Body shops, garages and small factories often run a piston compressor of up to 65 CFM with no cooler behind it. Its air arrives at 80 °C and carries water into paint guns and tools. They need a floor-standing refrigerated compressed air dryer that takes this hot air directly, stands beside the compressor and plugs into an ordinary socket. It runs all day in dusty rooms, often at part load. A failed fan or lost refrigerant must not lead to a burst or a burnt-out machine.

The maker builds compressed-air equipment. It has sheet-metal, machining, tube, welding and painting shops. Regular suppliers offer castings, forgings, extrusions, pressings, spinnings, plastic and rubber mouldings, furnace brazing, heat exchangers, refrigeration parts and electronics.

| Need | Target or limit |
|---|---|
| Air flow, free air | at least 65 CFM |
| Pressure dew point | 10 °C or lower at 6.9 bar, 80 °C inlet, with intake from a 32 °C room at 60 % humidity |
| Working pressure | up to 12 bar |
| Pressure loss | at most 0.4 bar at 65 CFM and 6.9 bar |
| Room | 5 to 40 °C |
| Size with ports and controls, without cord | 600 wide, 550 deep, 1000 mm high |
| Mass | at most 60 kg, for two people to lift |
| Air connections | two 1-1/4 NPT female (ASME B1.20.1) on one side, at least 130 mm apart for pipe wrenches |
| Pipework hung on each connection | 3 kg |
| Condensate | into 8 mm hose |
| Supply | 115 V, 60 Hz, 15 A socket; at most 12 A running |
| Volume | 1200 a year |
| Factory cost | at most 1100 US dollars |

---

**1. How much heat and water there is**

65 CFM is 1.84 m³/min, or 0.037 kg/s. Room air at 32 °C and 60 % carries 18 g of water per kg; at 10 °C and 6.9 bar it can hold 1 g.
- Cooling the air from 80 to 10 °C: 0.037 × 70 = 2.6 kW.
- Condensing the water: 0.037 × 17 = 0.63 g/s, or 1.5 kW.

Chilling all of this directly takes 4.1 kW. At about 2 kW of cold per kW of electricity that needs 2.1 kW, and the socket gives 12 × 115 = 1.4 kW. So room air must do the first part.

I design the air side for 14 bar, to leave room for a safety valve above 12.

**2. Room air first, refrigerant second**

A finned aftercooler brings the air to about 45 °C, an estimate. There it holds 7.6 g/kg, so more than half the water is already liquid, and 2.2 kW has gone into the room. Cooling on to 10 °C takes 1.9 kW. An air-to-air stage, in which the cold air leaving precools the air entering, returns about 0.9 kW of that. About 1 kW is left for the refrigerant.

The compressor is a bought hermetic R134a unit of 12.3 cm³. At 3500 rpm it sweeps 2.6 m³/h, good for about 1 kW at 1 °C.

**3. Two coils on one set of plates**

Aftercooler and condenser each need a fan and a front to breathe through.
- Side by side, two 310 mm packs take 620 mm; the limit is 600.
- One behind the other, the aftercooler's 2.2 kW warms 650 m³/h by about 10 K before it reaches the condenser.
- One above the other, both get room air. I choose this.

Three rows of 8 mm copper tube, 17 high at 25 mm pitch, share two galvanised end plates: nine high for the aftercooler, eight below for the condenser. A partition separates the fans. The aftercooler's fan always runs; the condenser's cycles on a probe, which keeps the pressure up in a 5 °C room. Fins stand at 2.5 mm so that dust can be blown out.

Hot air enters the rear row and leaves by the front row, against the cooling air. It runs in nine parallel circuits: 0.0047 m³/s through nine 7.64 mm bores is 11 m/s. A single circuit would run at 103 m/s and spend the pressure loss.

**4. Catching the first water**

A cyclone under the coil takes out most of the liquid water before the exchanger. Head and bowl are A356, gravity die cast: 1200 a year does not repay a pressure die. The bowl screws in on M90 × 2 and carries 1.4 × π × 43² = 8.1 kN. Its O-ring sits inboard of the thread and leaves its bore after 3 to 4 mm of unscrewing, while most of the 10 mm of thread still holds. A bowl opened under pressure therefore vents first.

**5. One aluminium block for the cold end**

The wet side needs about 1.8 m² of fin. As plain 28 mm copper pipe that is 20 m and 15 kg, too much of a 60 kg machine. A furnace-brazed aluminium core does it in 100 × 80 × 340 mm: five wet layers 8 mm high, four cold ones 5 mm high. The air-to-air stage is above, the evaporator below.

The refrigerant crosses each evaporator layer four times, to stay fast enough to carry its oil. A hot gas valve set to 2.1 bar is to hold it near 1 °C at light load. Ice can form below 1.9 bar, so the valve's droop has to be measured, and the setting raised if needed.

The separator is welded underneath. A downpipe leads air and water below a steel mesh pad. The air then rises through 42 cm² of mesh at 0.9 m/s, and the water stays in the sump. Two polyurethane foam halves enclose the block, and glass-epoxy spacers keep its cold off the back panel.

**6. Pressure in pipes and walls**

- Inlet header, copper 28 × 1: 1.4 × 13 / 1 = 18 MPa. Along its row of 8.1 mm holes at 25 mm pitch this becomes 27 MPa; soft copper yields near 60.
- Separator, 9 mm walls round 82 × 62 mm: about 64 MPa in the corners of the plain section. At the 21 bar proof test that is 96 MPa, and 6061 softened by welding yields near 105. One wall also has a window: its stress must be worked out first, and the wall thickened if it yields.
- Refrigerant side: built for 25 bar, with a hand-reset cut-out at 20 bar. A thermostat on the discharge and a loss-of-charge switch also stop the compressor.

**7. Pipe loads go into the cabinet's corner**

The inlet port is welded into a 4 mm aluminium angle riveted into the rear corner. The exchanger, with the outlet port, hangs on the same angle and a strap below it. The ports stand 155 mm apart.

**8. A cabinet without press tools**

The cost aim decides this. Panels are 0.8 mm steel, punched or laser cut and powder coated; front, back and lid are folded, the side panels stay flat. Base, rails and beams are 1.2 mm galvanised. The front grille is 704 square holes from one turret punch. Tanks are sawn from two half-round extrusions, and the core's bars from drawn stock.

**9. Making**

- Sheet: laser or turret, then brake. Edges of the large panels are brushed flat before folding.
- Fins: plate fins pressed with collars; core fins lanced and folded.
- Copper: bent, and drilled in jigs where needed.
- Ports, bosses and hubs: turned 6061.
- Bought: compressor, fan motors and guards, valves, drier, switches, pipe fittings, mesh pad, transition tubes, fasteners.

**10. Assembly**

1. Braze the core, weld on tanks and separator, add two refrigerant lines, leak test, then insulate.
2. Lace and expand the coil, braze bends and headers, add shroud and fans.
3. Rivet the beam to the base and mount the compressor.
4. Rivet on the back panel with its inlet port; hang the exchanger; push in the cross pipe.
5. Fit the coil and legs, then the cyclone.
6. Braze the refrigerant lines; test. Fit drains, sleeves and clips; evacuate and charge.
7. Fit rails, wiring and front panel; run and set the hot gas valve.
8. Fit side panels, lid and port plugs.

**11. Check against the brief**

| Target | Verdict |
|---|---|
| 65 CFM at 10 °C dew point | to be tested; the heat balance suggests about 4 °C, and about 8 °C at the 75 CFM in the dryer's name |
| 12 bar | to be tested; designed for 14, proof test at 21 |
| Loss of 0.4 bar | to be tested |
| Room 5 to 40 °C | to be tested |
| All day in dust, often at part load | to be tested, with dusty fins and at light load |
| Failed fan or lost refrigerant | to be tested; thermostat, cut-out and loss-of-charge switch lie in series in the compressor's supply |
| Size | met: 511 wide from lid screws to inlet port, 474 deep from switch hood to cord gland, 899 high; allowed are 600, 550 and 1000 |
| Mass | met: the parts add up to about 51 kg of the 60 allowed, over my own budget of 45 |
| Air connections | met: 1-1/4 NPT female on one side, 155 mm apart (at least 130) |
| 3 kg on each | met, with the weight taken 150 mm beyond each port's face: at the inlet 30 N × 216 mm = 6.5 N m, about 106 N on rivets 61 mm apart; at the outlet 30 N × 311 mm = 9.3 N m, about 25 N on posts 380 mm apart; a 4.8 mm steel rivet or an M6 screw holds over 2 kN |
| Condensate | met: two push-in 8 mm outlets |
| 12 A | met: 5.7 + 1.5 + 0.25 = 7.5 A |
| 1200 a year | not shown: that is about five a working day, and the shop hours per dryer have yet to be added up |
| Cost | not costed; the parts list must be priced against 1100 dollars before release; sheet without press tools, sawn extrusions and bought refrigeration parts serve it |

Trade-offs I accept, and what stays open:
- The compressor runs on at light load, and the timed drains lose some air at every pulse.
- The drain coils share a fuse with the controls. A shorted coil stops the compressor, so the fault is noticed, but drying stops too. One burnt open leaves its drain shut and nothing reports it: the power board must sense the coils' current.
- Copper pipe lies upstream of the bare aluminium core. Condensate that carries copper can pit it, so its life must be tested. Still open: if it fails, the copper air pipes and tubes must become stainless steel.
- Only the core's parting sheets are clad. The two outer sheets need braze metal added before the furnace, as cladding or foil, which isn't in the model yet.
- Cleaning the cyclone means taking off the lid and the right panel.
- The dryer must run some minutes before air is let in.

design.py (build123d, millimetres) builds the pieces and their assembly, and ends with product, the parts list, where each made piece names the folder of its shop programs. Its other words: bodies: what moves as one, the first standing still; joins: how the copies of a body hold; joints: a tree, each at 0 in the pose drawn; loops: pins that close a linkage; order: each copy with the way it comes from, and how far; show: about six seconds of the product at work; yearly: how many are made in a year; spec: the ratings, loads, sizes and flows of such a product; drives: what moves each axis; tools: tool points with their payload; harnesses: wires and cables with their ends, holds and runs, cut to length. Part 1 of 6:

FILE: design.py
"""High-inlet-temperature refrigerated compressed air dryer, 75 CFM, 115 V."""

import functools
import math

from build123d import *


# ---------------------------------------------------------------- cabinet
WIDTH, DEPTH, HEIGHT = 440, 432, 899
SKIN = 0.8  # sheet of panels and lid
CASING_SHEET = 1  # sheet of the coil's casing and legs
FRAME_SHEET = 1.2  # sheet of base, rails, beams and pipe stay
CORNER_GAP = 0.2  # between two flanges of a tray
SIDE_X, BACK_Y = WIDTH / 2, DEPTH / 2
INNER_X, INNER_Y = SIDE_X - SKIN, BACK_Y - SKIN
WALL_FOOT, WALL_TOP = 1, HEIGHT - SKIN
FRONT_FOLD, BACK_FOLD, SEAM = 52, 115, 1
PANEL_CORNER = 5
SIDE_WIDTH = DEPTH - FRONT_FOLD - BACK_FOLD - 2 * SEAM
SIDE_Y = (FRONT_FOLD - BACK_FOLD) / 2
SIDE_SCREW_SPAN, SIDE_RIVET_SPAN = 241, 281
LID_WIDTH, LID_DEPTH, LID_SKIRT, LID_SCREW_Z = 444, 438, 20, 886.5
BASE_HEIGHT, BASE_RETURN, BASE_BACK = 60, 16, 28
BASE_DEPTH = 428
BASE_BEAM, BASE_BEAM_Y, BASE_BEAM_RIVET_X = (420, 42, 20), 60, (-200, -70, 70, 200)
FOOT_Z, FOOT_RIVET_PITCH = 36, 26
RAIL_Z, RAIL_RIVET_PITCH = 475.5, 36
RAIL_LENGTH, RAIL_HEIGHT, RAIL_FLANGE = 303, 54, 12
RAIL_NOTCH = 80  # the flanges end so far from the front, clear of the cross pipe
GRILLE_HOLE, GRILLE_PITCH = 11.5, 14.5
FRONT_GRILLE, SIDE_GRILLE = (22, 32), (13, 20)
COIL_Z = 546  # middle of the front grille and of the coil behind it
SIDE_GRILLE_Z = (248, 652)
COIL_SCREW_SPAN = (326, 418)
FILM = 0.3
FASCIA_SIZE, FASCIA_AT, FASCIA_CORNER, FASCIA_MARGIN = (246, 87), (-35.5, 823.5), 3, 1
LABEL_SIZE, LABEL_AT, LABEL_CORNER = (56, 138), (177, 499), 2
ROCKER_AT, ROCKER_CUTOUT = (-113, 823), (22.2, 30.2)
CONTROLLER_AT, CONTROLLER_CUTOUT = (-31.5, 813), (71, 29)
GLAND_AT, GLAND_HOLE, DRAIN_HOLE = (-166, 810), 16.2, 18

# ---------------------------------------------------------------- threads and fasteners
NPT_1_14, NPT_1, NPT_PITCH = 42.16, 33.4, 2.209  # 1-1/4 NPT and 1 NPT, ASME B1.20.1
NPT_GRIP, NPT_THREAD, NPT_LEAD = 17, 20, 1
NPT_1_CORE, NPT_1_14_CORE = 29.69, 38.45  # minor diameters at the face, from which the bores taper
NPT_1_DRILL, NPT_1_TAP = 29, 27.4  # the tap drill, and how far the taper tap enters to come to gauge
NPT_1_TIP, NPT_DEPTH = 32.59, 0.8 * NPT_PITCH  # the major diameter at the end of a male thread, and the height of the thread
NPT_TAPER = 1 / 16  # in ports and on bought fittings it is drawn plain
G_14, G_PITCH, G_GRIP, G_DEPTH, G_CORE = 13.16, 1.337, 9, 12.5, 11.8  # G1/4, ISO 228
COARSE_PITCH = {4: 0.7, 5: 0.8, 6: 1, 8: 1.25}
PAN_HEAD = {4: (8, 3.1), 5: (9.5, 3.7), 6: (12, 4.6)}  # ISO 7045
EDGE_BREAK, DRILL_POINT = 0.5, 118
MOULD_FILLET, ROOT_FILLET, INNER_CORNER = 0.5, 0.4, 0.8
RIVET_D, RIVET_HEAD, RIVET_MANDREL = 4.8, (9.5, 1.6), 2.9  # ISO 15979
RIVET_HOLE, PAINTED_RIVET_HOLE = 4.9, 5.1
M4_HOLE, M5_HOLE, M6_HOLE, COVER_SCREW_HOLE = 4.5, 5.5, 6.6, 6
M6_WASHER = 1.6
LOCK_WASHER_D, LOCK_WASHER = {4: (8, 4.3), 5: (10, 5.3), 6: (11, 6.4)}, {4: 0.5, 5: 0.6, 6: 0.7}  # DIN 6798 A
WASHER_TEETH, WASHER_NOTCH = 11, (2, 0.4)
COVER_SCREW, CLINCH_HOLE, CLINCH_SHANK, CLINCH_BODY = 5, 6.4, 0.9, (8.7, 2)
RIVET_NUT_D, RIVET_NUT_HOLE, RIVET_NUT_HEAD, RIVET_NUT_LENGTH, RIVET_NUT_BULB = 7, 7.1, 10, 11, (9, 1.5)
CAPACITOR_NUT_HOLE, CAPACITOR_NUT_HEAD, CAPACITOR_NUT_LENGTH = 11, (15, 1.5), 13
TAPPING_PILOT = 3.2
BRAZE_PLAY, WELD_PLAY, RUNNING_PLAY, END_PLAY = 0.1, 0.2, 0.06, 0.2

# ---------------------------------------------------------------- air ports
PORT_D, PORT_Y, INLET_Z, OUTLET_Z = 58, 144, 843, 688
INLET_FACE_X, OUTLET_FACE_X = 285, 269
PORT_CHAMFER = 1
PORT_RELIEF, INLET_BORE, OUTLET_BORE = (43, 5), 36, 34
INLET_BACK_X, OUTLET_BACK_X, OUTLET_NECK_D = 209, 208, 42
FLANGE_D, FLANGE_T, FLANGE_RIVET_R = 100, 4, 41
FLANGE_RIVET_ANGLES = (30, 150, 270)
ANGLE_LEG, ANGLE_LIP, ANGLE_FOOT, ANGLE_BEND_R = 158, 22, 656, 5  # the port bracket
ANGLE_RIVETS = [(72, 881), (92, 881), (197, 881), (197, 668)]
ANGLE_WINDOW, ANGLE_WINDOW_AT = (80, 140), (128, 782)
STRAP, STRAP_X, STRAP_RIVET_X, STRAP_RIVET_PITCH = (150, 42), 138, 203, 20
OUTLET_SLOT, FILLER_D, FILLER_FLAT, FILLER_PLAY, PANEL_PLAY = 82, 130, 48.5, 0.4, 1
GASKET_D, GASKET_T, GASKET_ROOM = 90, 4.5, 3
ARROW_Z = (774, 614)  # flow marks cut under the ports
ARROW_LENGTH, ARROW_SHAFT, ARROW_HEAD = 14, 3, 11
MARK_SIZE, MARK_LINE, MARK_RISE = (22, 7), 2, 9
PLUG_D, PLUG_FLANGE = 58, 2.5
PLUG_THREAD, PLUG_BORE, PLUG_DRAFT = 11, 34.5, 1.5
RIB_LENGTH, RIB_HEIGHT, RIB_R, RIB_ROOT, RIB_SLOPE = 46, 15, 13, 2.4, 85
PLUG_TURN = (38, -24)

# ---------------------------------------------------------------- coil: aftercooler above, condenser below
TUBE_D, TUBE_WALL, TUBE_PITCH, ROW_PITCH = 8, 0.4, 25, 21.65
EXPANDED_D, EXPANDED_WALL, EXPANDER_CONE = 8.4, 0.38, 1.5  # the tubes within the fins
TURBULATOR_D, TURBULATOR_WIRE = 7.9, 0.6
CONDENSER_TUBES, COOLER_TUBES, ROWS = 8, 9, 3
ROW_Y = [-186 + row * ROW_PITCH for row in range(ROWS)]
PACK_Z = COIL_Z - (CONDENSER_TUBES + COOLER_TUBES) * TUBE_PITCH / 2
FIN_T, FIN_PITCH, FIN_COUNT, FIN_STACKS = 0.15, 2.5, 31, 4
FIN_DEPTH, FIN_LEAD, FIN_HOLE = 65, 7.5, 8.36
STACK_LENGTH = FIN_COUNT * FIN_PITCH
PLATE_X, PLATE_FLANGE = FIN_STACKS * STACK_LENGTH / 2, 19
AIR_SEAL, SEAL_STRIP = 20, (22, 28)  # the gap above and below the fins, and the foam that is squeezed into it
CASING_HEIGHT = 2 * (COIL_Z - PACK_Z + AIR_SEAL)
SHROUD_Y = -84
CASING_DEPTH = INNER_Y + SHROUD_Y - CASING_SHEET
CASING_Y = CASING_DEPTH / 2 - INNER_Y
SHROUD_TOP = COIL_Z + CASING_HEIGHT / 2 + CASING_SHEET
SHROUD_SCREW_X, SHROUD_SCREW_Y, SHROUD_SCREW_PITCH = 166, -195, 205
PARTITION_Z, PARTITION_PLAY, PARTITION_SCREW_X = PACK_Z + CONDENSER_TUBES * TUBE_PITCH, 0.5, 128
HAIRPIN_X, BELL_X = -158.5, 168  # where the hairpins start to bend, and their belled mouths
BELL_DEPTH, BELL_CONE, BELL_LIP, BELL_FLARE, RETURN_LEG = 6, 2, 1, 0.6, 13
AIR_PIPE_D, AIR_PIPE_WALL, AIR_PIPE_R = 28, 1, 45
HEADER_X, HEADER_END, HEADER_PLUG = 192, 11, 5
CROSS_PIPE_X, HEADER_SET_Y = -196, 40  # the riser stands midway between coil and rail; the inlet header is set in toward its elbow
TUBE_END_X = 181  # tubes stand this far into the headers
STAY_Z, STAY, STAY_SCREW_PITCH = 680, (24, 64, 40), 24  # the angle to which the riser is clipped

# ---------------------------------------------------------------- fans
FAN_PITCH = 234
FAN_Z = (COIL_Z + FAN_PITCH / 2, COIL_Z - FAN_PITCH / 2)
FAN_ORIFICE, BLADES, BLADE_T = 206, 5, 2
BLADE_ANGLE, BLADE_BEND_R, SPOKE, SPIDER_D = 32, 3, 20, 56
BLADE_ROOT, BLADE_TIP, BLADE_TIP_R, BLADE_CORNER, SPOKE_CHAMFER = 32, 98, 130, 8, 6
TRAILING_EDGE = [(80, 54), (42, 38)]  # its ends, along the spoke and from the fold
IMPELLER_IN = 12  # the spider lies this far inside the shroud
HUB_D, HUB_LENGTH, HUB_FLANGE, HUB_PILOT, HUB_RIVET_R = 18, 18, (40, 3), 14, 14.5
SET_SCREW_D, SET_SCREW_LENGTH, SET_SCREW_Z, HUB_RIVET_HOLE, PILOT_PLAY = 4, 6, 11, 3.1, 0.1
SHAFT_D, SHAFT_FIT, SHAFT_FLAT, SHAFT_FLAT_LENGTH, SHAFT_INSIDE = 8, 0.02, 3.5, 22, 66
GUARD_DEPTH, GUARD_R, GUARD_FOOT_R, GUARD_PLATE = 42, 111, 124, 2
GUARD_RING, GUARD_ARM, GUARD_TOE, GUARD_CORNER, GUARD_WIRE = (92, 30), 11, 7, 9, 2
GUARD_HOOPS, GUARD_SIDE_HOOPS = range(52, 101, 8), range(8, 25, 8)
MOTOR_D, MOTOR_LENGTH, MOTOR_SIDE, MOTOR_STACK_Z, MOTOR_LEAD_Z = 78, 72, 82, (20, 46), 53
MOTOR_SCREW, MOTOR_SCREW_R, MOTOR_THREAD = 4, 30, 10

# ---------------------------------------------------------------- cyclone under the coil
CYCLONE_X, CYCLONE_Z, CYCLONE_OFFSET, CYCLONE_OUT_OFFSET = 60, 170, 30, 20
CYCLONE_Y = ROW_Y[0] + CYCLONE_OFFSET
CYCLONE_D, CYCLONE_BORE, CYCLONE_ROOF, CYCLONE_FACE = 102, 86, 68, 68
CYCLONE_IN, CYCLONE_OUT, CYCLONE_WAY, CYCLONE_BOSS = 43, 94, 25, 47
CYCLONE_PORTS = [(-CYCLONE_FACE, -CYCLONE_OFFSET, CYCLONE_IN), (-CYCLONE_FACE, CYCLONE_OUT_OFFSET, CYCLONE_OUT)]
DOME_D, DOME_TOP, THROAT_D, THROAT_LENGTH = 66, 127, 27, 11
PORT_CORE = (NPT_1_DRILL, 32)
CAST_WALL, CAST_DRAFT, CAST_FILLET, CAST_BLEND, CAST_STOCK = 7, 2, 3, 2, 2
CAST_LEAN = math.tan(math.radians(CAST_DRAFT))
BOWL_THREAD, BOWL_PITCH, BOWL_GRIP, BOWL_RELIEF, HEAD_RELIEF = 90, 2, 10, (87, 3), (91, 3)  # M90 x 2
SEAL_LAND, SEAL_PLAY, SEAL_LEAD = 13, 0.2, (0.6, 1.6)
BOWL_RING, RING_GROOVE, RING_Z = (82, 2.5), 3.4, 21.5
BOWL_SHOULDER = BOWL_RELIEF[1] + BOWL_GRIP
BOWL_RIM, HEAD_THREAD = BOWL_SHOULDER + SEAL_LAND, BOWL_SHOULDER + 1
BOWL_DEPTH, BOWL_FLANGE, BOWL_BORE, BOWL_WALL = 56, 6, 75, 6
BOWL_HEX, BOWL_FLOOR, BOWL_FUNNEL, BOWL_CORNER = (27, 10), 15, 7, 14
BAFFLE_D, BAFFLE_T, BAFFLE_Z, BOWL_RIB, BOWL_RIB_R, BOWL_BOSS = 62, 2, -17, 4, 12, 10
BAFFLE_SCREW, BAFFLE_SCREW_R, BAFFLE_THREAD, BAFFLE_CORE = 4, 17, 8, (3.3, 11)
VORTEX_THREAD, VORTEX_PITCH, VORTEX_GRIP, VORTEX_RELIEF = 32, 1.5, 12, (29.6, 3)  # M32 x 1.5
VORTEX_D, VORTEX_LENGTH, VORTEX_SKIRT, VORTEX_SEAT = 36, 56, (48, 10, 3), 40
SPANNER_HOLE, SPANNER_SPAN = 3, 41

# ---------------------------------------------------------------- stand under the coil
LEG_TOP = 2 * COIL_Z - SHROUD_TOP
HEAD_SCREW_Y, FOOT_SCREW_Y, LEG_WINDOW = (-100, -130), (-100, -195), 44
BOWL_WINDOW, HAND_WINDOW, UPPER_WINDOW = ((-200, -68), (66, 172)), ((-195, -105), (80, 170)), ((-195, -110), (195, 290))  # from and to, in y and z
SADDLE, SADDLE_T, SADDLE_RISE = (128, 22, 13), 1.5, 4
BEAM_Y, BEAM_Z = CYCLONE_Y + CYCLONE_D / 2 + SADDLE_RISE, CYCLONE_Z + 18
BEAM_HEIGHT, BEAM_FLANGE, BEAM_SCREW_PITCH = 40, 18, 20
U_BOLT_D, U_BOLT_Z, U_BOLT_TAIL, U_BOLT_THREAD = 6, CYCLONE_Z + 9, 18, 30

# ---------------------------------------------------------------- pipe fittings
ELBOW_LEG, STREET_LEG = 38, 52  # 1 NPT malleable elbows, ASME B16.3
ELBOW_D, ELBOW_BORE, ELBOW_BAND, ELBOW_THREAD, STREET_NECK, FITTING_BORE = 40, 30, (45, 8), 19, 8, 25
COUPLING_STOP, COUPLING_LENGTH, COUPLING_NECK, COUPLING_HEX, COUPLING_NUT = 13, 36, 3, (36, 10), (41, 18)
LINER_WALL, LINER_LENGTH = 0.5, 25
HOSE_D, HOSE_BORE, HOSE_GRIP = 8, 6, 17
PUSH_IN_D, PUSH_IN_LENGTH, PUSH_IN_HEX, PUSH_ELBOW = 14, 19, 17, (13, 24)

# ---------------------------------------------------------------- exchanger
CORE_X, CORE_Z = 108, 384
CORE_WIDTH, CORE_HEIGHT = 100, 340
WET_LAYERS, WET_GAP, COLD_GAP, PARTING, CAP_SHEET, BAR = 5, 8, 5, 1, 6, 8
LAYER_PITCH = WET_GAP + COLD_GAP + 2 * PARTING
CORE_DEPTH = (WET_LAYERS - 1) * LAYER_PITCH + WET_GAP + 2 * CAP_SHEET
CORE_LEFT, CORE_RIGHT, CORE_TOP = CORE_X - CORE_WIDTH / 2, CORE_X + CORE_WIDTH / 2, CORE_Z + CORE_HEIGHT
CORE_FRONT, CORE_BACK = PORT_Y - CORE_DEPTH / 2, PORT_Y + CORE_DEPTH / 2
OPENING, PASSES, PASS_BAR, TURNING_ROOM = 23, 4, 4, 7  # the refrigerant crosses each layer four times, fast enough to carry its oil along
EVAP_HEIGHT = PASSES * (OPENING + PASS_BAR) - PASS_BAR
ZONES = (EVAP_HEIGHT, CORE_HEIGHT - 3 * BAR - EVAP_HEIGHT)  # evaporator below, air-to-air stage above
ZONE_Z = (CORE_Z + BAR, CORE_Z + 2 * BAR + EVAP_HEIGHT)
WET_Y = [CORE_FRONT + CAP_SHEET + k * LAYER_PITCH for k in range(WET_LAYERS)]
COLD_Y = [y + WET_GAP + PARTING for y in WET_Y[:-1]]
CORE_FIN_T, CORE_FIN_PITCH, CORE_FIN_WALLS = 0.15, 1.2, 70
CORE_FIN_STRIP, CORE_FIN_STRIPS, WET_FINS = 14, 12, 2
CORE_FIN_WIDTH, CORE_FIN_LENGTH = (CORE_FIN_WALLS - 1) * CORE_FIN_PITCH, CORE_FIN_STRIPS * CORE_FIN_STRIP
EVAP_FIN_WALLS, EVAP_FIN_STRIPS = 19, 5
TANK_R, SMALL_TANK_R, TANK_WALL, TANK_CAP = CORE_DEPTH / 2, 20, 4, 6
OUTLET_TANK = 2 * (CORE_TOP - TANK_CAP - OUTLET_Z)
SUMP_HEIGHT, SUMP_WALL, SUMP_CORNER, SUMP_FLOOR = 170, 9, 6, 10
SUMP_Z = CORE_Z - SUMP_HEIGHT
SUMP_WINDOW, SUMP_WINDOW_R, SUMP_WINDOW_Z = (48, 30), 8, 345
RISER_Z = (SUMP_WINDOW_Z - SUMP_WINDOW[1] / 2, ZONE_Z[1] + OPENING + 11)  # its floor is level with the window's sill, and so holds no water
TRAY_Z, TRAY_T, DOWNPIPE_D, DOWNPIPE_WALL, DOWNPIPE_Z = 364, 3, 32, 1.5, 252
DOWNPIPE_LENGTH = TRAY_Z + TRAY_T - DOWNPIPE_Z
DEMISTER_Z, DEMISTER_HEIGHT, DEMISTER_RING_D = 264, 60, 46
STAND_Z, STAND_T, STAND_WIDTH, STAND_BAR = 228, 2, 66, 10
EVAP_INSET = 15
EVAP_IN_Z, EVAP_OUT_Z = ZONE_Z[0] + EVAP_INSET, ZONE_Z[0] + EVAP_HEIGHT - EVAP_INSET
BOSS_D, BOSS_LENGTH, BOSS_SPIGOT = 25, 20, (18, 7)
CROWN_X = CORE_LEFT - SMALL_TANK_R
TRANSITION_D, TRANSITION_BORE, TRANSITION_ROOT, TRANSITION_STUB, TRANSITION_TAIL = 12, 9, 5, 40, 70
DRAIN_BOSS_Z = SUMP_Z - SUMP_FLOOR - BOSS_LENGTH
BOSS_THREAD = 13
NECK_Z, NECK_BORE, OUTLET_ROOT_X = CORE_TOP + 31, 25, CORE_RIGHT + 29
NECK_LENGTH = INLET_Z - ELBOW_LEG + NPT_GRIP - NECK_Z
POST_D, POST_SPAN, POST_Z, POST_SPACER = 20, 56, (300, 680), 8
POST_LENGTH, POST_SCREW, POST_THREAD, POST_CORE = INNER_Y - FLANGE_T - POST_SPACER - CORE_BACK, 6, 13.5, (5, 16.5)
POCKET_D, POCKET_LENGTH, POCKET_OUT, POCKET_Z = 10, 42, 12, SUMP_WINDOW_Z
PROBE_D, PROBE_LENGTH, PROBE_DEPTH, PROBE_PLAY = 6, 50, 36, 0.1
PROBE_X = CORE_LEFT - POCKET_OUT + PROBE_DEPTH - PROBE_LENGTH
JACKET_HALF, JACKET_LEFT, JACKET_TOP, JACKET_PLAY, JACKET_DRAFT = 60, CROWN_X - 20, 784, 1, 1
JACKET_CORNER, JACKET_FILLET, RAIL_PLAY, SLEEVE_IN = 5, 3, 2, 12
BEAD_ROOM, JACKET_PAD, JACKET_PAD_Z, PAD_PLAY, PAD_DRAFT = 3, (40, 60), (250, 440, 630), 0.5, 45
JACKET_X, JACKET_Z = (JACKET_LEFT - CORE_X, INNER_X - SKIN - GASKET_ROOM - CORE_X), (DRAIN_BOSS_Z - CORE_Z, JACKET_TOP - CORE_Z)

# ---------------------------------------------------------------- refrigeration
COMPRESSOR_X, COMPRESSOR_Y = -75, 85
COMPRESSOR_FEET, FOOT_STRAP, FOOT_HOLE, FOOT_T = (165, 101.6), (195, 32), 16, 3
MOUNT_HEIGHT, MOUNT_SLEEVE, MOUNT_STUD = 16, 25, 6
COMPRESSOR_Z = BASE_HEIGHT + MOUNT_HEIGHT + FOOT_T
SHELL, SHELL_WALL, SHELL_ROUNDS, SHELL_SEAM_Z = (154, 196, 200), 3, (36, 46), (98, 108)
TERMINAL_COVER, TERMINAL_Y, TERMINAL_Z, TERMINAL_ENTRY_Y = (84, 70, 62), -132, 60, -118
STATOR_SIDE, STATOR_Z, ROTOR_D, AIR_GAP = 108, (45, 97), 60, 0.5
BLOCK_SIDE, BLOCK_Z, BLOCK_POST, BLOCK_POST_SPAN = 84, (102, 120), 14, 60
CYLINDER_SIDE, CYLINDER_MOUTH_Y, CYLINDER_HEAD, TOP_CLEARANCE = 44, -10, 20, 1
CRANK_Y, CRANK_THROW, ROD_LENGTH, CYLINDER_Z, CYLINDER_BORE = 20, 10, 42, 144, 28  # 12.3 cm3
JOURNAL_D, CRANK_PIN_D, WRIST_PIN_D, ROD_WIDTH, PISTON_LENGTH, PISTON_CROWN = 18, 16, 8, 12, 27, 16
STUB_REACH, SOCKET, SOCKET_WALL, SUCTION_STUB = 93, 8, 1, 20
DISCHARGE_X, SUCTION_X = COMPRESSOR_X + STUB_REACH, COMPRESSOR_X - STUB_REACH
DISCHARGE_Y, DISCHARGE_Z, SUCTION_Z = 30, 200, 225
LINE_X, LOOP_X, LOOP_Y, LOOP_Z = 200, 45, -20, (110, 305)
TEE_STOP, TEE_Z, CUT_OUT_Z = 5, 265, 230
LINE_D, LINE_WALL, LINE_R = 8, 0.8, 16
SUCTION_D, SUCTION_R, SLEEVE_D = 10, 20, 22
SWITCH_LINE_D = 6
CLIP_WIDTH, CLIP_BAND, CLIP_LINING, CLIP_REACH, CLIP_TOE = 12, 0.5, 1.5, 12, 6  # cushioned clips, DIN 3016; the reach is from the tube's wall to the screw
CLIP_WALL = CLIP_BAND + CLIP_LINING
CLIPPED_X, LINE_RISE = SHROUD_SCREW_X + CLIP_REACH + LINE_D / 2, LINE_D / 2 + CLIP_WALL
DISCHARGE_KNEE_Z, DISCHARGE_TURN_X, DISCHARGE_CLIP_Z = 345, 194, (375, 480)
BYPASS_CLAMP, SPRING_CASE_D = 49, 24
BYPASS_X, BYPASS_Y = BYPASS_CLAMP - SHROUD_SCREW_X, SHROUD_Y - CASING_SHEET + CLIP_WALL + SPRING_CASE_D / 2
BYPASS_OUT, BYPASS_IN, BYPASS_SEAT_Z, BYPASS_ORIFICE = 23, 32, -6, 3
NEEDLE_D, NEEDLE_TOP, NEEDLE_LIFT = 6, 22, 2
INJECTION_Y, INJECTION_CREST, INJECTION_KNEE_Z, ACCESS_X = 40, (-5, 450), 320, -110
DRIER_X, DRIER_Y, DRIER_Z, DRIER_STOP, DRIER_SIDE = 116, -48, 170, 45, 14
DRIER_D, DRIER_LENGTH, DRIER_WALL = 54, 68, 2
PRESSURE_SWITCH_Y, PRESSURE_SWITCH_Z, PRESSURE_SWITCH_STOP, PRESSURE_SWITCH_SCREWS = 8, 22, 22, 50
PRESSURE_SWITCH, PRESSURE_SWITCH_FOOT, PRESSURE_SWITCH_TABS = (36, 34, 44), (62, 20, 2), 12
CUT_OUT_D, CUT_OUT_TAIL, CUT_OUT_LENGTH, CUT_OUT_LEAD = 22, 22, 58, 50
CAPILLARY_D, CAPILLARY_WALL, CAPILLARY_R = 2.5, 0.5, 10
CAPILLARY_COIL_R, CAPILLARY_TURNS, CAPILLARY_PITCH, CAPILLARY_TAPE = 28.5, 5, 3, (12, 2)
CAPILLARY_X, CAPILLARY_Z, CAPILLARY_CLIP_X = (78, -75), (105, 150, 306, 390), 55
CAPILLARY_SLEEVE_D, CAPILLARY_SLEEVE_START = 12.5, 25
CAPACITOR_AT, CAPACITOR_D, CAPACITOR_HEIGHT, CAPACITOR_STUD = (-180, -55), 40, 99, (8, 12)
THERMOSTAT_Z, THERMOSTAT_D, THERMOSTAT_BACK, THERMOSTAT_TABS, PIPE_CLIP = 195, 16, 15, 10, (14, 0.6)
CONDENSER_PROBE_Z, CONDENSER_PROBE_LENGTH, CONDENSER_PROBE_OFFSET = 238, 24, (LINE_D + PROBE_D) / 2 + PROBE_PLAY

# ---------------------------------------------------------------- drains
DRAIN_X, DRAIN_Y, DRAIN_Z = (165, 95), 178, 95  # exchanger's drain, cyclone's drain
VALVE_BODY, VALVE_COIL, VALVE_PLUG, VALVE_GLAND = (26, 44, 30), (30, 36, 32), 27, (12, 6)
VALVE_SCREW, VALVE_THREAD, VALVE_SCREWS = 4, 8, [(7, 12), (-7, -12)]
VALVE_CABLE_AT = (-(VALVE_COIL[0] + VALVE_PLUG) / 2, 0, (VALVE_BODY[2] + VALVE_COIL[2] - VALVE_PLUG) / 2 - VALVE_GLAND[1])
ORIFICE, SEAT_Z, PLUNGER_D, PLUNGER_LENGTH, PLUNGER_LIFT = 3, 8, 9, 28, 2.5
COCK_LENGTH, COCK_HEX, COCK_BORE, COCK_STEM, COCK_NECK = 60, 22, 8, 6, (13, 17)
BALL_Y, BALL_D, STRAINER_Y = -38, 16, -15
COCK_Y = DRAIN_Y - VALVE_BODY[1] / 2
BRACKET_T, BRACKET_WIDTH, BRACKET_TOE, BRACKET_SCREW_Y, BRACKET_SCREW_Z = 1.5, 28, 7, 64, 68
BRACKET_HEIGHT = DRAIN_Z - VALVE_BODY[2] / 2 - BASE_HEIGHT

# ---------------------------------------------------------------- controls
FASCIA_Y = -BACK_Y - FILM
BEZEL, BEZEL_CORNER, BEZEL_ROUND, MOULD_DRAFT = (76, 35, 5), 2, 1, 1
CASE_BODY, CASE_DEPTH, CASE_CORNER, CASE_DRAFT = (70.2, 28.6), 22, 2, 0.5
CASE_WALL, CASE_FACE, BEZEL_WALL = 1.1, 1.8, 1.9
CASE_BOSS, CASE_PILOT, BOSS_FLOOR = (5.8, 6), (2.4, 2.2), 1.2
CASE_SCREWS = [(-14, -6), (14, -6)]
COVER_T, COVER_STEP = 2, 0.2
STIRRUP, STIRRUP_T, STIRRUP_BEND_R, STIRRUP_PRELOAD = (78, 12), 0.8, 3.2, 0.5
COVER_POST, COVER_HOLE, COVER_SLOT, COVER_SLOT_AT = (6.6, 6), (3.6, 3.2), (54, 9), (0, 6)
BAR_WINDOW, BAR_WINDOW_AT, WINDOW_CORNER, WINDOW_PLAY = (31, 5.5), (-15, 3), 0.5, 0.15
BAR_STEPS = [(BAR_WINDOW_AT[0] + 3 * (k - 4.5), BAR_WINDOW_AT[1]) for k in range(10)]
LAMPS = [(4, 9 - 4 * k) for k in range(4)]
KEY_SIZE, KEY_CORNER, KEYS, KEY_TRAVEL = (15, 6), 1, [(-25, -8.8), (25, -8.8)], 0.3
KEY_T, KEY_PLAY, KEY_STEM, KEY_GRIP, KEY_SOCKET, KEY_HEIGHT = 1.8, 0.25, 3.5, 0.06, (5.6, 3), 11
KEY_SKIRT, KEY_WALL, KEY_LUG = 2, 1, 0.7
KEY_BODY, KEY_FOOT = (6, 6, 3.5), 1.5
BOARD_T, BOARD_HOLE = 1.6, 3.2
VOLTS, LOAD_AMPS = 115, {"compressor": 5.7, "fans": 1.5, "drains": 0.25}
DISPLAY_BOARD, DISPLAY_BOARD_Z = (65, 24.6), -7  # its face, behind the fascia
LIGHT_GUIDE, LAMP_D, LAMP_HOLE, LINK_PLUG_AT, PROBE_PLUG_AT = 10, 2, 2.2, (14.5, 6.8), (-15, 6.8)
ROCKER_BEZEL, ROCKER_WELL, ROCKER_PIVOT, ROCKER_SWING = (28, 40, 8), (17, 29), 5.5, 20
ROCKER_HOOD, HOOD_WALL, HOOD_ROUND = (20, 32, 9), 0.6, 2.5
ROCKER_DEPTH, ROCKER_AXLE, ROCKER_TABS = 22, 3, (11, 12)
TAB = (6.3, 0.8, 9)  # for push-on receptacles, IEC 61210
BOX_SIZE, BOX_AT, BOX_WALL, BOX_LID = (120, 90, 48), (95, -129), 2.5, 7
BOX_POSTS, BOX_FIXINGS = (108, 78), [(30, 15), (-30, 15)]
BOX_CORNER, BOX_POST, BOX_PILOT, BOX_LID_SEAT = 6, 9, 2.3, 2
POWER_BOARD, POWER_BOARD_SCREWS, POWER_BOARD_Z = (96, 82), (86, 72), 10
BOX_ENTRY_D, BOX_ENTRY_Z, BOX_OUTLET_X, BOX_INLET_Y = 20, 24, (-27, 0, 27), (3, -22)
CORD_D, GLAND_LENGTH, MAINS_PLUG_AT, MAINS_PLUG = 8, 25, (-140, 335), (24, 22, 44)
TIE_MOUNT, GUARD_TIE = (19, 19, 4.6), 60
TIE_X, TIE_Y, TIE_TOP, TIE_PITCH = 140, -97, 735, 125  # on the shroud
FEED_TIE_X, PROBE_TIE_X = -8, -25
LEG_TIE_Z, BASE_TIES, JACKET_TIE, LIMITS_TIE, COVER_TIE_X = (210, 120), [(168, 0), (128, 75)], (98, 380), (60, 260), 24
EARTH_STUD_D, STUD_COLLAR, STUD_THREAD, M4_NUT, LUG_T, EARTH_TAB = 4, (10, 3), 12, 3.2, 0.8, 12
SHROUD_EARTH, BASE_EARTHS, FRONT_EARTH, BACK_EARTH = (-62, -112), [(15, -70), (-190, 150)], (-100, -180), (190, 115)
LOAD_EARTH_X = (72, 104)  # between the fans, for the fans and for the drains
LID_EARTH_X, LID_EARTH_Y = -70, (50, 135)  # the tab under the lid, and the stud under the back panel's fold

X, Y, Z = Vector(1, 0, 0), Vector(0, 1, 0), Vector(0, 0, 1)
SIDES = (1, -1)
ON_FLOOR = (Align.CENTER, Align.CENTER, Align.MIN)
CUT = Mode.SUBTRACT


# ---------------------------------------------------------------- patterns and pipe runs
def polar(r, degrees):
    return r * math.cos(math.radians(degrees)), r * math.sin(math.radians(degrees))


def corners(wide, long):
    return [(a * wide / 2, b * long / 2) for a in SIDES for b in SIDES]


def span(ends):
    return ends[1] - ends[0]


def inset(size, margin):
    return size[0] - 2 * margin, size[1] - 2 * margin


def clip_reach(d):
    """From the axis of a tube to the screw of its clip."""
    return d / 2 + CLIP_REACH


def tube_at(row, k):
    """y and z of the k-th tube from the bottom; the middle row stands half a pitch higher."""
    return ROW_Y[row], PACK_Z + TUBE_PITCH * (k + 0.25 + row % 2 / 2)


def fin_holes(tubes):
    return [(y - ROW_Y[0] + FIN_LEAD, z - PACK_Z) for y, z in (tube_at(row, k) for row in range(ROWS) for k in range(tubes))]


SIDE_SCREW_Y = [SIDE_Y - s * SIDE_SCREW_SPAN / 2 for s in SIDES]
SIDE_RIVET_Y = [SIDE_Y - s * SIDE_RIVET_SPAN / 2 for s in SIDES]
FOOT_RIVET_Z = [FOOT_Z + s * FOOT_RIVET_PITCH / 2 for s in SIDES]
RAIL_RIVET_Z = [RAIL_Z + s * RAIL_RIVET_PITCH / 2 for s in SIDES]
FLANGE_RIVETS = [polar(FLANGE_RIVET_R, a) for a in FLANGE_RIVET_ANGLES]
STRAP_RIVETS = [(STRAP_RIVET_X, POST_Z[0] + s * STRAP_RIVET_PITCH / 2) for s in SIDES]
POSTS = [(CORE_X + s * POST_SPAN / 2, z) for z in POST_Z for s in SIDES]
MOUNTS = [(COMPRESSOR_X + x, COMPRESSOR_Y + y) for x, y in corners(*COMPRESSOR_FEET)]
GUARD_FEET = [polar(GUARD_FOOT_R, 45 + 90 * k) for k in range(4)]
MOTOR_SCREWS = [polar(MOTOR_SCREW_R, 90 * k) for k in range(4)]
HUB_RIVETS = [polar(HUB_RIVET_R, 60 + 120 * k) for k in range(3)]
BRACKET_FIXINGS = [(x, BRACKET_SCREW_Y) for x in DRAIN_X]
STAY_FIXINGS = [(-SHROUD_SCREW_X, STAY_Z + s * STAY_SCREW_PITCH / 2) for s in SIDES]
BAFFLE_FIXINGS = [(s * BAFFLE_SCREW_R, 0, BAFFLE_Z) for s in SIDES]
HEAD_FIXINGS, FOOT_FIXINGS = ([(s * SHROUD_SCREW_X, y) for s in SIDES for y in row] for row in (HEAD_SCREW_Y, FOOT_SCREW_Y))
BEAM_FIXINGS = [(BEAM_Y + BEAM_FLANGE / 2, BEAM_Z + s * BEAM_SCREW_PITCH / 2) for s in SIDES]
U_BOLT_X = [CYCLONE_X + s * (CYCLONE_D + U_BOLT_D) / 2 for s in SIDES]
SWITCH_FIXINGS = [(DRIER_X + s * PRESSURE_SWITCH_SCREWS / 2, PRESSURE_SWITCH_Y) for s in SIDES]
PARTITION_FIXINGS = [(s * PARTITION_SCREW_X, PARTITION_Z + (PLATE_FLANGE + 2 * CASING_SHEET) / 2) for s in SIDES]
FIN_Y, LEG_BACK = ROW_Y[0] - FIN_LEAD, DRIER_Y - LINE_RISE

# The condenser is one serpentine: down the rear row, up the middle, down the front.
# The aftercooler is nine circuits of three passes, from the rear row to the front.
COOLER = range(CONDENSER_TUBES, CONDENSER_TUBES + COOLER_TUBES)
AIR_TUBES = [(row, k) for row in range(ROWS) for k in COOLER]
HAIRPINS = [((row, k), (row, k + 1)) for row in range(ROWS) for k in range(0, CONDENSER_TUBES, 2)] + [((2, k), (1, k)) for k in COOLER]
RETURN_BENDS = ([((row, k), (row, k + 1)) for row in range(ROWS) for k in range(1, CONDENSER_TUBES - 1, 2)]
                + [((2, 0), (1, 0))] + [((1, k), (0, k)) for k in (CONDENSER_TUBES - 1, *COOLER)])
CONDENSER_IN, CONDENSER_OUT = (2, CONDENSER_TUBES - 1), (0, 0)
BELL_FLOOR_X, EXPANDED_X = BELL_X - BELL_DEPTH, HAIRPIN_X + EXPANDER_CONE

ELBOW_AT = Vector(CORE_X, PORT_Y, INLET_Z)
STREET_ELBOW_X, CROSS_PIPE_Y = INLET_BACK_X + NPT_GRIP - STREET_LEG, CYCLONE_Y + CYCLONE_OUT_OFFSET
DIAGONAL = (Vector(CROSS_PIPE_X, CROSS_PIPE_Y, INLET_Z) - ELBOW_AT).normalized()
CYCLONE_PIPE_X = CYCLONE_X - CYCLONE_FACE - COUPLING_STOP
STAY_X = CROSS_PIPE_X + AIR_PIPE_D / 2 + CLIP_WALL
INLET_HEADER = [(HEADER_X, ROW_Y[2], tube_at(2, COOLER[0])[1] - HEADER_END), (HEADER_X, ROW_Y[2], INLET_Z), (STREET_ELBOW_X, HEADER_SET_Y, INLET_Z),
                (STREET_ELBOW_X, PORT_Y - ELBOW_LEG - COUPLING_STOP, INLET_Z)]
OUTLET_HEADER = [(-HEADER_X, ROW_Y[0], tube_at(0, COOLER[-1])[1] + HEADER_END), (-HEADER_X, ROW_Y[0], CYCLONE_Z + CYCLONE_IN),
                 (CYCLONE_PIPE_X, ROW_Y[0], CYCLONE_Z + CYCLONE_IN)]
CROSS_PIPE = [(CYCLONE_PIPE_X, CROSS_PIPE_Y, CYCLONE_Z + CYCLONE_OUT), (CROSS_PIPE_X, CROSS_PIPE_Y, CYCLONE_Z + CYCLONE_OUT), (CROSS_PIPE_X, CROSS_PIPE_Y, INLET_Z),
              tuple(ELBOW_AT + DIAGONAL * (ELBOW_LEG + COUPLING_STOP))]
# The loop takes up the compressor's shaking, in the middle of the cabinet and far from both grilles. Its rising leg carries the thermostat
# and the tees of the high-pressure cut-out and the bypass; beyond it the lines are clipped, so that none of them rings below 85 Hz.
DISCHARGE_LOOP = [(DISCHARGE_X - SOCKET, DISCHARGE_Y, DISCHARGE_Z), (LOOP_X, DISCHARGE_Y, DISCHARGE_Z), (LOOP_X, DISCHARGE_Y, LOOP_Z[0]), (LOOP_X, LOOP_Y, LOOP_Z[0]),
                  (LOOP_X, LOOP_Y, CUT_OUT_Z - TEE_STOP)]
LINK_LENGTH = TEE_Z - CUT_OUT_Z - 2 * TEE_STOP
DISCHARGE_LINE = [(LOOP_X, LOOP_Y, TEE_Z + TEE_STOP), (LOOP_X, LOOP_Y, LOOP_Z[1]), (CLIPPED_X, LOOP_Y, LOOP_Z[1]), (CLIPPED_X, SHROUD_Y + LINE_RISE, DISCHARGE_KNEE_Z),
                  (CLIPPED_X, SHROUD_Y + LINE_RISE, tube_at(*CONDENSER_IN)[1]), (DISCHARGE_TURN_X, *tube_at(*CONDENSER_IN)), (BELL_FLOOR_X, *tube_at(*CONDENSER_IN))]
BYPASS_LINE = [(LOOP_X, LOOP_Y - TEE_STOP, TEE_Z), (LOOP_X, BYPASS_Y, TEE_Z), (BYPASS_X + BYPASS_IN, BYPASS_Y, TEE_Z)]
TAIL_FLOOR_X = CROWN_X - TRANSITION_STUB - TRANSITION_TAIL + SOCKET
# The hot gas comes over a crest and joins the evaporator's feed from above, so that no cold liquid stands on the shut valve.
INJECTION_PIPE = [(TAIL_FLOOR_X, PORT_Y, EVAP_IN_Z), (BYPASS_X, PORT_Y, EVAP_IN_Z), (BYPASS_X, *INJECTION_CREST), (BYPASS_X, BYPASS_Y, INJECTION_KNEE_Z),
                  (BYPASS_X, BYPASS_Y, TEE_Z + BYPASS_OUT)]
INJECTION_SLEEVE = [(JACKET_LEFT + SLEEVE_IN, PORT_Y, EVAP_IN_Z), *INJECTION_PIPE[1:-1], (BYPASS_X, BYPASS_Y, TEE_Z + BYPASS_OUT + SOCKET)]
INJECTION_FALL = (INJECTION_CREST[1] - EVAP_IN_Z) / (PORT_Y - INJECTION_CREST[0])
INJECTION_AT = Vector(BYPASS_X, INJECTION_Y, EVAP_IN_Z + INJECTION_FALL * (PORT_Y - INJECTION_Y))
LIQUID_Z = DRIER_Z + DRIER_STOP + 50
LIQUID_LINE = [(BELL_FLOOR_X, *tube_at(*CONDENSER_OUT)), (LINE_X, *tube_at(*CONDENSER_OUT)), (LINE_X, ROW_Y[0], LIQUID_Z),
               (LINE_X, DRIER_Y, LIQUID_Z), (DRIER_X, DRIER_Y, LIQUID_Z), (DRIER_X, DRIER_Y, DRIER_Z + DRIER_STOP)]
SWITCH_LINE = [(DRIER_X, DRIER_Y, DRIER_Z - DRIER_STOP), (DRIER_X, DRIER_Y, BASE_HEIGHT + PRESSURE_SWITCH_Z),
               (DRIER_X, PRESSURE_SWITCH_Y - PRESSURE_SWITCH_STOP, BASE_HEIGHT + PRESSURE_SWITCH_Z)]
SUCTION_LINE = [(TAIL_FLOOR_X, PORT_Y, EVAP_OUT_Z), (-LINE_X, PORT_Y, EVAP_OUT_Z), (-LINE_X, PORT_Y, SUCTION_Z), (SUCTION_X + SOCKET, PORT_Y, SUCTION_Z)]
SUCTION_SLEEVE = [(JACKET_LEFT + SLEEVE_IN, PORT_Y, EVAP_OUT_Z), *SUCTION_LINE[1:-1], (SUCTION_X + SUCTION_STUB, PORT_Y, SUCTION_Z)]

# The capillary is wound round the filter drier, and then runs along the shroud's lower edge.
COIL_START = Vector(DRIER_X, DRIER_Y + CAPILLARY_COIL_R, CAPILLARY_Z[1])
COIL_END = COIL_START + Z * CAPILLARY_TURNS * CAPILLARY_PITCH
CAPILLARY_IN = [(DRIER_X + DRIER_SIDE, y, z) for y, z in ((DRIER_Y, DRIER_Z - DRIER_STOP + 3), (DRIER_Y, CAPILLARY_Z[0]), (COIL_START.Y, CAPILLARY_Z[0]),
                                                          (COIL_START.Y, COIL_START.Z))] + [tuple(COIL_START)]
CAPILLARY_OUT = [tuple(COIL_END), (CAPILLARY_X[0], COIL_END.Y, COIL_END.Z), *[(x, SHROUD_Y + CLIP_WALL + CAPILLARY_D / 2, CAPILLARY_Z[2]) for x in CAPILLARY_X],
                 (BYPASS_X, INJECTION_Y, CAPILLARY_Z[3]), tuple(INJECTION_AT - Z)]
CAPILLARY_RISE = (Vector(CAPILLARY_OUT[-2]) - CAPILLARY_OUT[-3]).normalized()
CAPILLARY_SLEEVE = [CAPILLARY_RISE * CAPILLARY_SLEEVE_START + CAPILLARY_OUT[-3], CAPILLARY_OUT[-2], INJECTION_AT - Z * SLEEVE_D / 2]


# ---------------------------------------------------------------- features
def at(point, z_dir=Z, x_dir=None):
    """The place whose z axis points along z_dir."""
    if x_dir is None:
        x_dir = Y if abs(Vector(z_dir).X) > 0.9 else X
    return Plane(point, x_dir=x_dir, z_dir=z_dir).location


def pin(d, start, way, length, mode=Mode.ADD):
    """A round boss from start along way."""
    with Locations(Plane(start, z_dir=way)):
        Cylinder(d / 2, length, align=ON_FLOOR, mode=mode)


def drill(d, starts, way, depth):
    """Round holes from each start along way."""
    with Locations(*[Plane(start, z_dir=way) for start in starts]):
        Cylinder(d / 2, depth, align=ON_FLOOR, mode=CUT)


def blind_hole(d, depth):
    """A drilled hole down the z axis, which ends in the drill's point."""
    turned((0, 0), (d / 2, 0), (d / 2, -depth), (0, -depth - d / 2 / math.tan(math.radians(DRILL_POINT / 2))), mode=CUT)

def rims(part, *places):
    """The circular edges about z at these (diameter, z)."""
    return [edge for edge in part.edges().filter_by(GeomType.CIRCLE)
            if any(abs(2 * edge.radius - d) + (edge.arc_center - Z * z).length < 0.001 for d, z in places)]


def block(xs, ys, zs, mode=Mode.ADD):
    """A box between two values on each axis."""
    with Locations((min(xs), min(ys), min(zs))):
        Box(*(abs(b - a) for a, b in (xs, ys, zs)), align=Align.MIN, mode=mode)


def outline(points, plane=Plane.XY):
    with BuildSketch(plane) as sketch:
        with BuildLine():
            Polyline(*points, close=True)
        make_face()
    return sketch.sketch


def turned(*profile, mode=Mode.ADD):
    """Revolves (radius, z) corners about z."""
    revolve(outline(profile, Plane.XZ), Axis.Z, mode=mode)


def pad(size, radius, plane=Plane.XY, places=((0, 0),)):
    """Rounded rectangles on a plane."""
    with BuildSketch(plane) as sketch:
        with Locations(*places):
            RectangleRounded(size[0], size[1], radius)
    return sketch.sketch


def disc(d, plane=Plane.XY):
    with BuildSketch(plane) as sketch:
        Circle(d / 2)
    return sketch.sketch


def hexagon(across_flats, plane):
    with BuildSketch(plane) as sketch:
        RegularPolygon(across_flats / 2, 6, major_radius=False)
    return sketch.sketch


def hex_boss(across_flats, start, way, length):
    """A hexagon for a spanner, from start along way."""
    extrude(hexagon(across_flats, Plane(at(start, way))), length)


def tabs(starts, way, across):
    """Flat terminals from each start along way."""
    with Locations(*[at(start, way, across) for start in starts]):
        Box(*TAB, align=ON_FLOOR)


def grille(plane, counts):
    with BuildSketch(plane) as sketch:
        with GridLocations(GRILLE_PITCH, GRILLE_PITCH, *counts):
            Rectangle(GRILLE_HOLE, GRILLE_HOLE)
    return sketch.sketch


def quarter_ring(plane, inner, outer):
    with BuildSketch(plane) as sketch:
        Circle(outer)
        Circle(inner, mode=CUT)
        Rectangle(outer, outer, align=Align.MIN, mode=Mode.INTERSECT)
    return sketch.sketch


def strip(middle_line, t, plane, inside=None):
    """The section of a sheet that is bent at each corner of its middle line, one thickness inside unless that is given."""
    with BuildSketch(plane) as sketch:
        with BuildLine():
            FilletPolyline(*middle_line, radius=(inside or t) + t / 2)
        trace(line_width=t)
    return sketch.sketch


def tray(plane, wide, long, t, left=0, right=0, low=0, high=0):
    """A sheet with its outer face on the plane and flanges of the given heights, bent one thickness inside.
    The low and high flanges cover the ends of the left and right ones."""
    bend = 2 * t
    x0, x1 = bend * bool(left) - wide / 2, wide / 2 - bend * bool(right)
    y0, y1 = bend * bool(low) - long / 2, long / 2 - bend * bool(high)
    butt = ((t + CORNER_GAP) * bool(low) - long / 2, long / 2 - (t + CORNER_GAP) * bool(high))
    with BuildPart() as sheet:
        block((x0, x1), (y0, y1), (0, t))
        for height, x, s in ((left, x0, -1), (right, x1, 1)):
            if height:
                extrude(quarter_ring(Plane((x, y0, bend), x_dir=X * s, z_dir=Y * s), t, bend), y1 - y0, dir=Y)
                block((x + s * t, x + s * bend), butt, (bend, height))
        for height, y, s in ((low, y0, -1), (high, y1, 1)):
            if height:
                extrude(quarter_ring(Plane((x0, y, bend), x_dir=Y * s, z_dir=X * -s), t, bend), x1 - x0, dir=X)
                block((-wide / 2, wide / 2), (y + s * t, y + s * bend), (bend, height))
    return plane * sheet.part


def bent_tube(points, d, wall, radius):
    """A tube through the corner points, with its origin at the first."""
    way = [Vector(p) - Vector(points[0]) for p in points]
    with BuildPart() as tube:
        with BuildLine():
            FilletPolyline(*way, radius=radius) if len(way) > 2 else Line(*way)
        with BuildSketch(Plane(way[0], z_dir=way[1])):
            Circle(d / 2)
            Circle(d / 2 - wall, mode=CUT)
        sweep()
    return tube.part


def ring(outer, inner, height):
    with BuildPart() as part:
        Cylinder(outer / 2, height, align=ON_FLOOR)
        Cylinder(inner / 2, height, align=ON_FLOOR, mode=CUT)
    return part.part


def slab(wide, deep, high):
    with BuildPart() as part:
        Box(wide, deep, high, align=Align.MIN)
    return part.part


# ---------------------------------------------------------------- cabinet
def fold_corner(y, way, z=WALL_FOOT, up=1):
    """What rounding takes off a corner at the end of a fold."""
    with BuildSketch(Plane.YZ) as sketch:
        with Locations((y, z)):
            Rectangle(2 * PANEL_CORNER, 2 * PANEL_CORNER)
        with Locations((y - way * PANEL_CORNER, z + up * PANEL_CORNER)):
            Circle(PANEL_CORNER, mode=CUT)
    return sketch.sketch


def flow_mark(z, way):
    """A port bracket and an arrow into it (1) or out of it (-1)."""
    (wide, high), tip, shaft, head = MARK_SIZE, ARROW_LENGTH / 2, ARROW_SHAFT / 2, ARROW_HEAD / 2
    with BuildSketch(Plane((INNER_X, PORT_Y - BACK_Y, z), x_dir=Y, z_dir=X)) as sketch:
        with Locations((0, MARK_RISE)):
            Rectangle(wide, high, align=(Align.CENTER, Align.MIN))
            Rectangle(wide - 2 * MARK_LINE, high - MARK_LINE, align=(Align.CENTER, Align.MIN), mode=CUT)
        Polygon((-shaft, -tip), (shaft, -tip), (shaft, 0), (head, 0), (0, tip), (-head, 0), (-shaft, 0), align=None, rotation=90 - 90 * way)
    return sketch.sketch


def make_base():
    t, wall = FRAME_SHEET, BASE_HEIGHT - 2 * FRAME_SHEET
    with BuildPart() as part:
        add(tray(Plane((0, 0, BASE_HEIGHT), x_dir=X, z_dir=-Z), 2 * INNER_X, BASE_DEPTH, t, wall, wall, BASE_BACK, wall))
        # returns to stand on
        reach = BASE_DEPTH / 2 - t - CORNER_GAP
        for s in SIDES:
            extrude(quarter_ring(Plane((s * (INNER_X - 2 * t), 0, 2 * t), x_dir=X * s, z_dir=Y * s), t, 2 * t), reach, both=True)
            block((s * (INNER_X - 2 * t), s * (INNER_X - BASE_RETURN)), (-reach, reach), (0, t))
        drill(RIVET_HOLE, [(-SIDE_X, y, z) for y in SIDE_RIVET_Y for z in FOOT_RIVET_Z], X, WIDTH)
        drill(CLINCH_HOLE, [(-SIDE_X, y, FOOT_Z) for y in SIDE_SCREW_Y], X, WIDTH)
        for d, places in ((MOUNT_STUD, MOUNTS), (CLINCH_HOLE, FOOT_FIXINGS), (TAPPING_PILOT, BRACKET_FIXINGS + SWITCH_FIXINGS),
                          (CAPACITOR_NUT_HOLE, [CAPACITOR_AT]), (EARTH_STUD_D, BASE_EARTHS), (RIVET_HOLE, [(x, BASE_BEAM_Y) for x in BASE_BEAM_RIVET_X])):
            drill(d, [(x, y, BASE_HEIGHT) for x, y in places], -Z, t)
    return part.part


def make_front_panel():
    with BuildPart() as part:
        add(tray(Plane((0, 0, (WALL_FOOT + WALL_TOP) / 2), x_dir=-X, z_dir=Y), WIDTH, WALL_TOP - WALL_FOOT, SKIN, FRONT_FOLD, FRONT_FOLD, 0, FRONT_FOLD))
        extrude(fold_corner(FRONT_FOLD, 1), SIDE_X, both=True, mode=CUT)
        drill(PAINTED_RIVET_HOLE, [(-SIDE_X, SIDE_RIVET_Y[0] + BACK_Y, z) for z in FOOT_RIVET_Z + RAIL_RIVET_Z], X, WIDTH)
        drill(M5_HOLE, [(x, 0, COIL_Z + z) for x, z in corners(*COIL_SCREW_SPAN)], Y, SKIN)
        with BuildSketch(Plane.XZ):
            with Locations(ROCKER_AT):
                Rectangle(*ROCKER_CUTOUT)
            with Locations(CONTROLLER_AT):
                Rectangle(*CONTROLLER_CUTOUT)
        extrude(amount=-SKIN, mode=CUT)
        extrude(grille(Plane((0, -SKIN, COIL_Z), x_dir=X, z_dir=Y), FRONT_GRILLE), 3 * SKIN, mode=CUT)
    return part.part
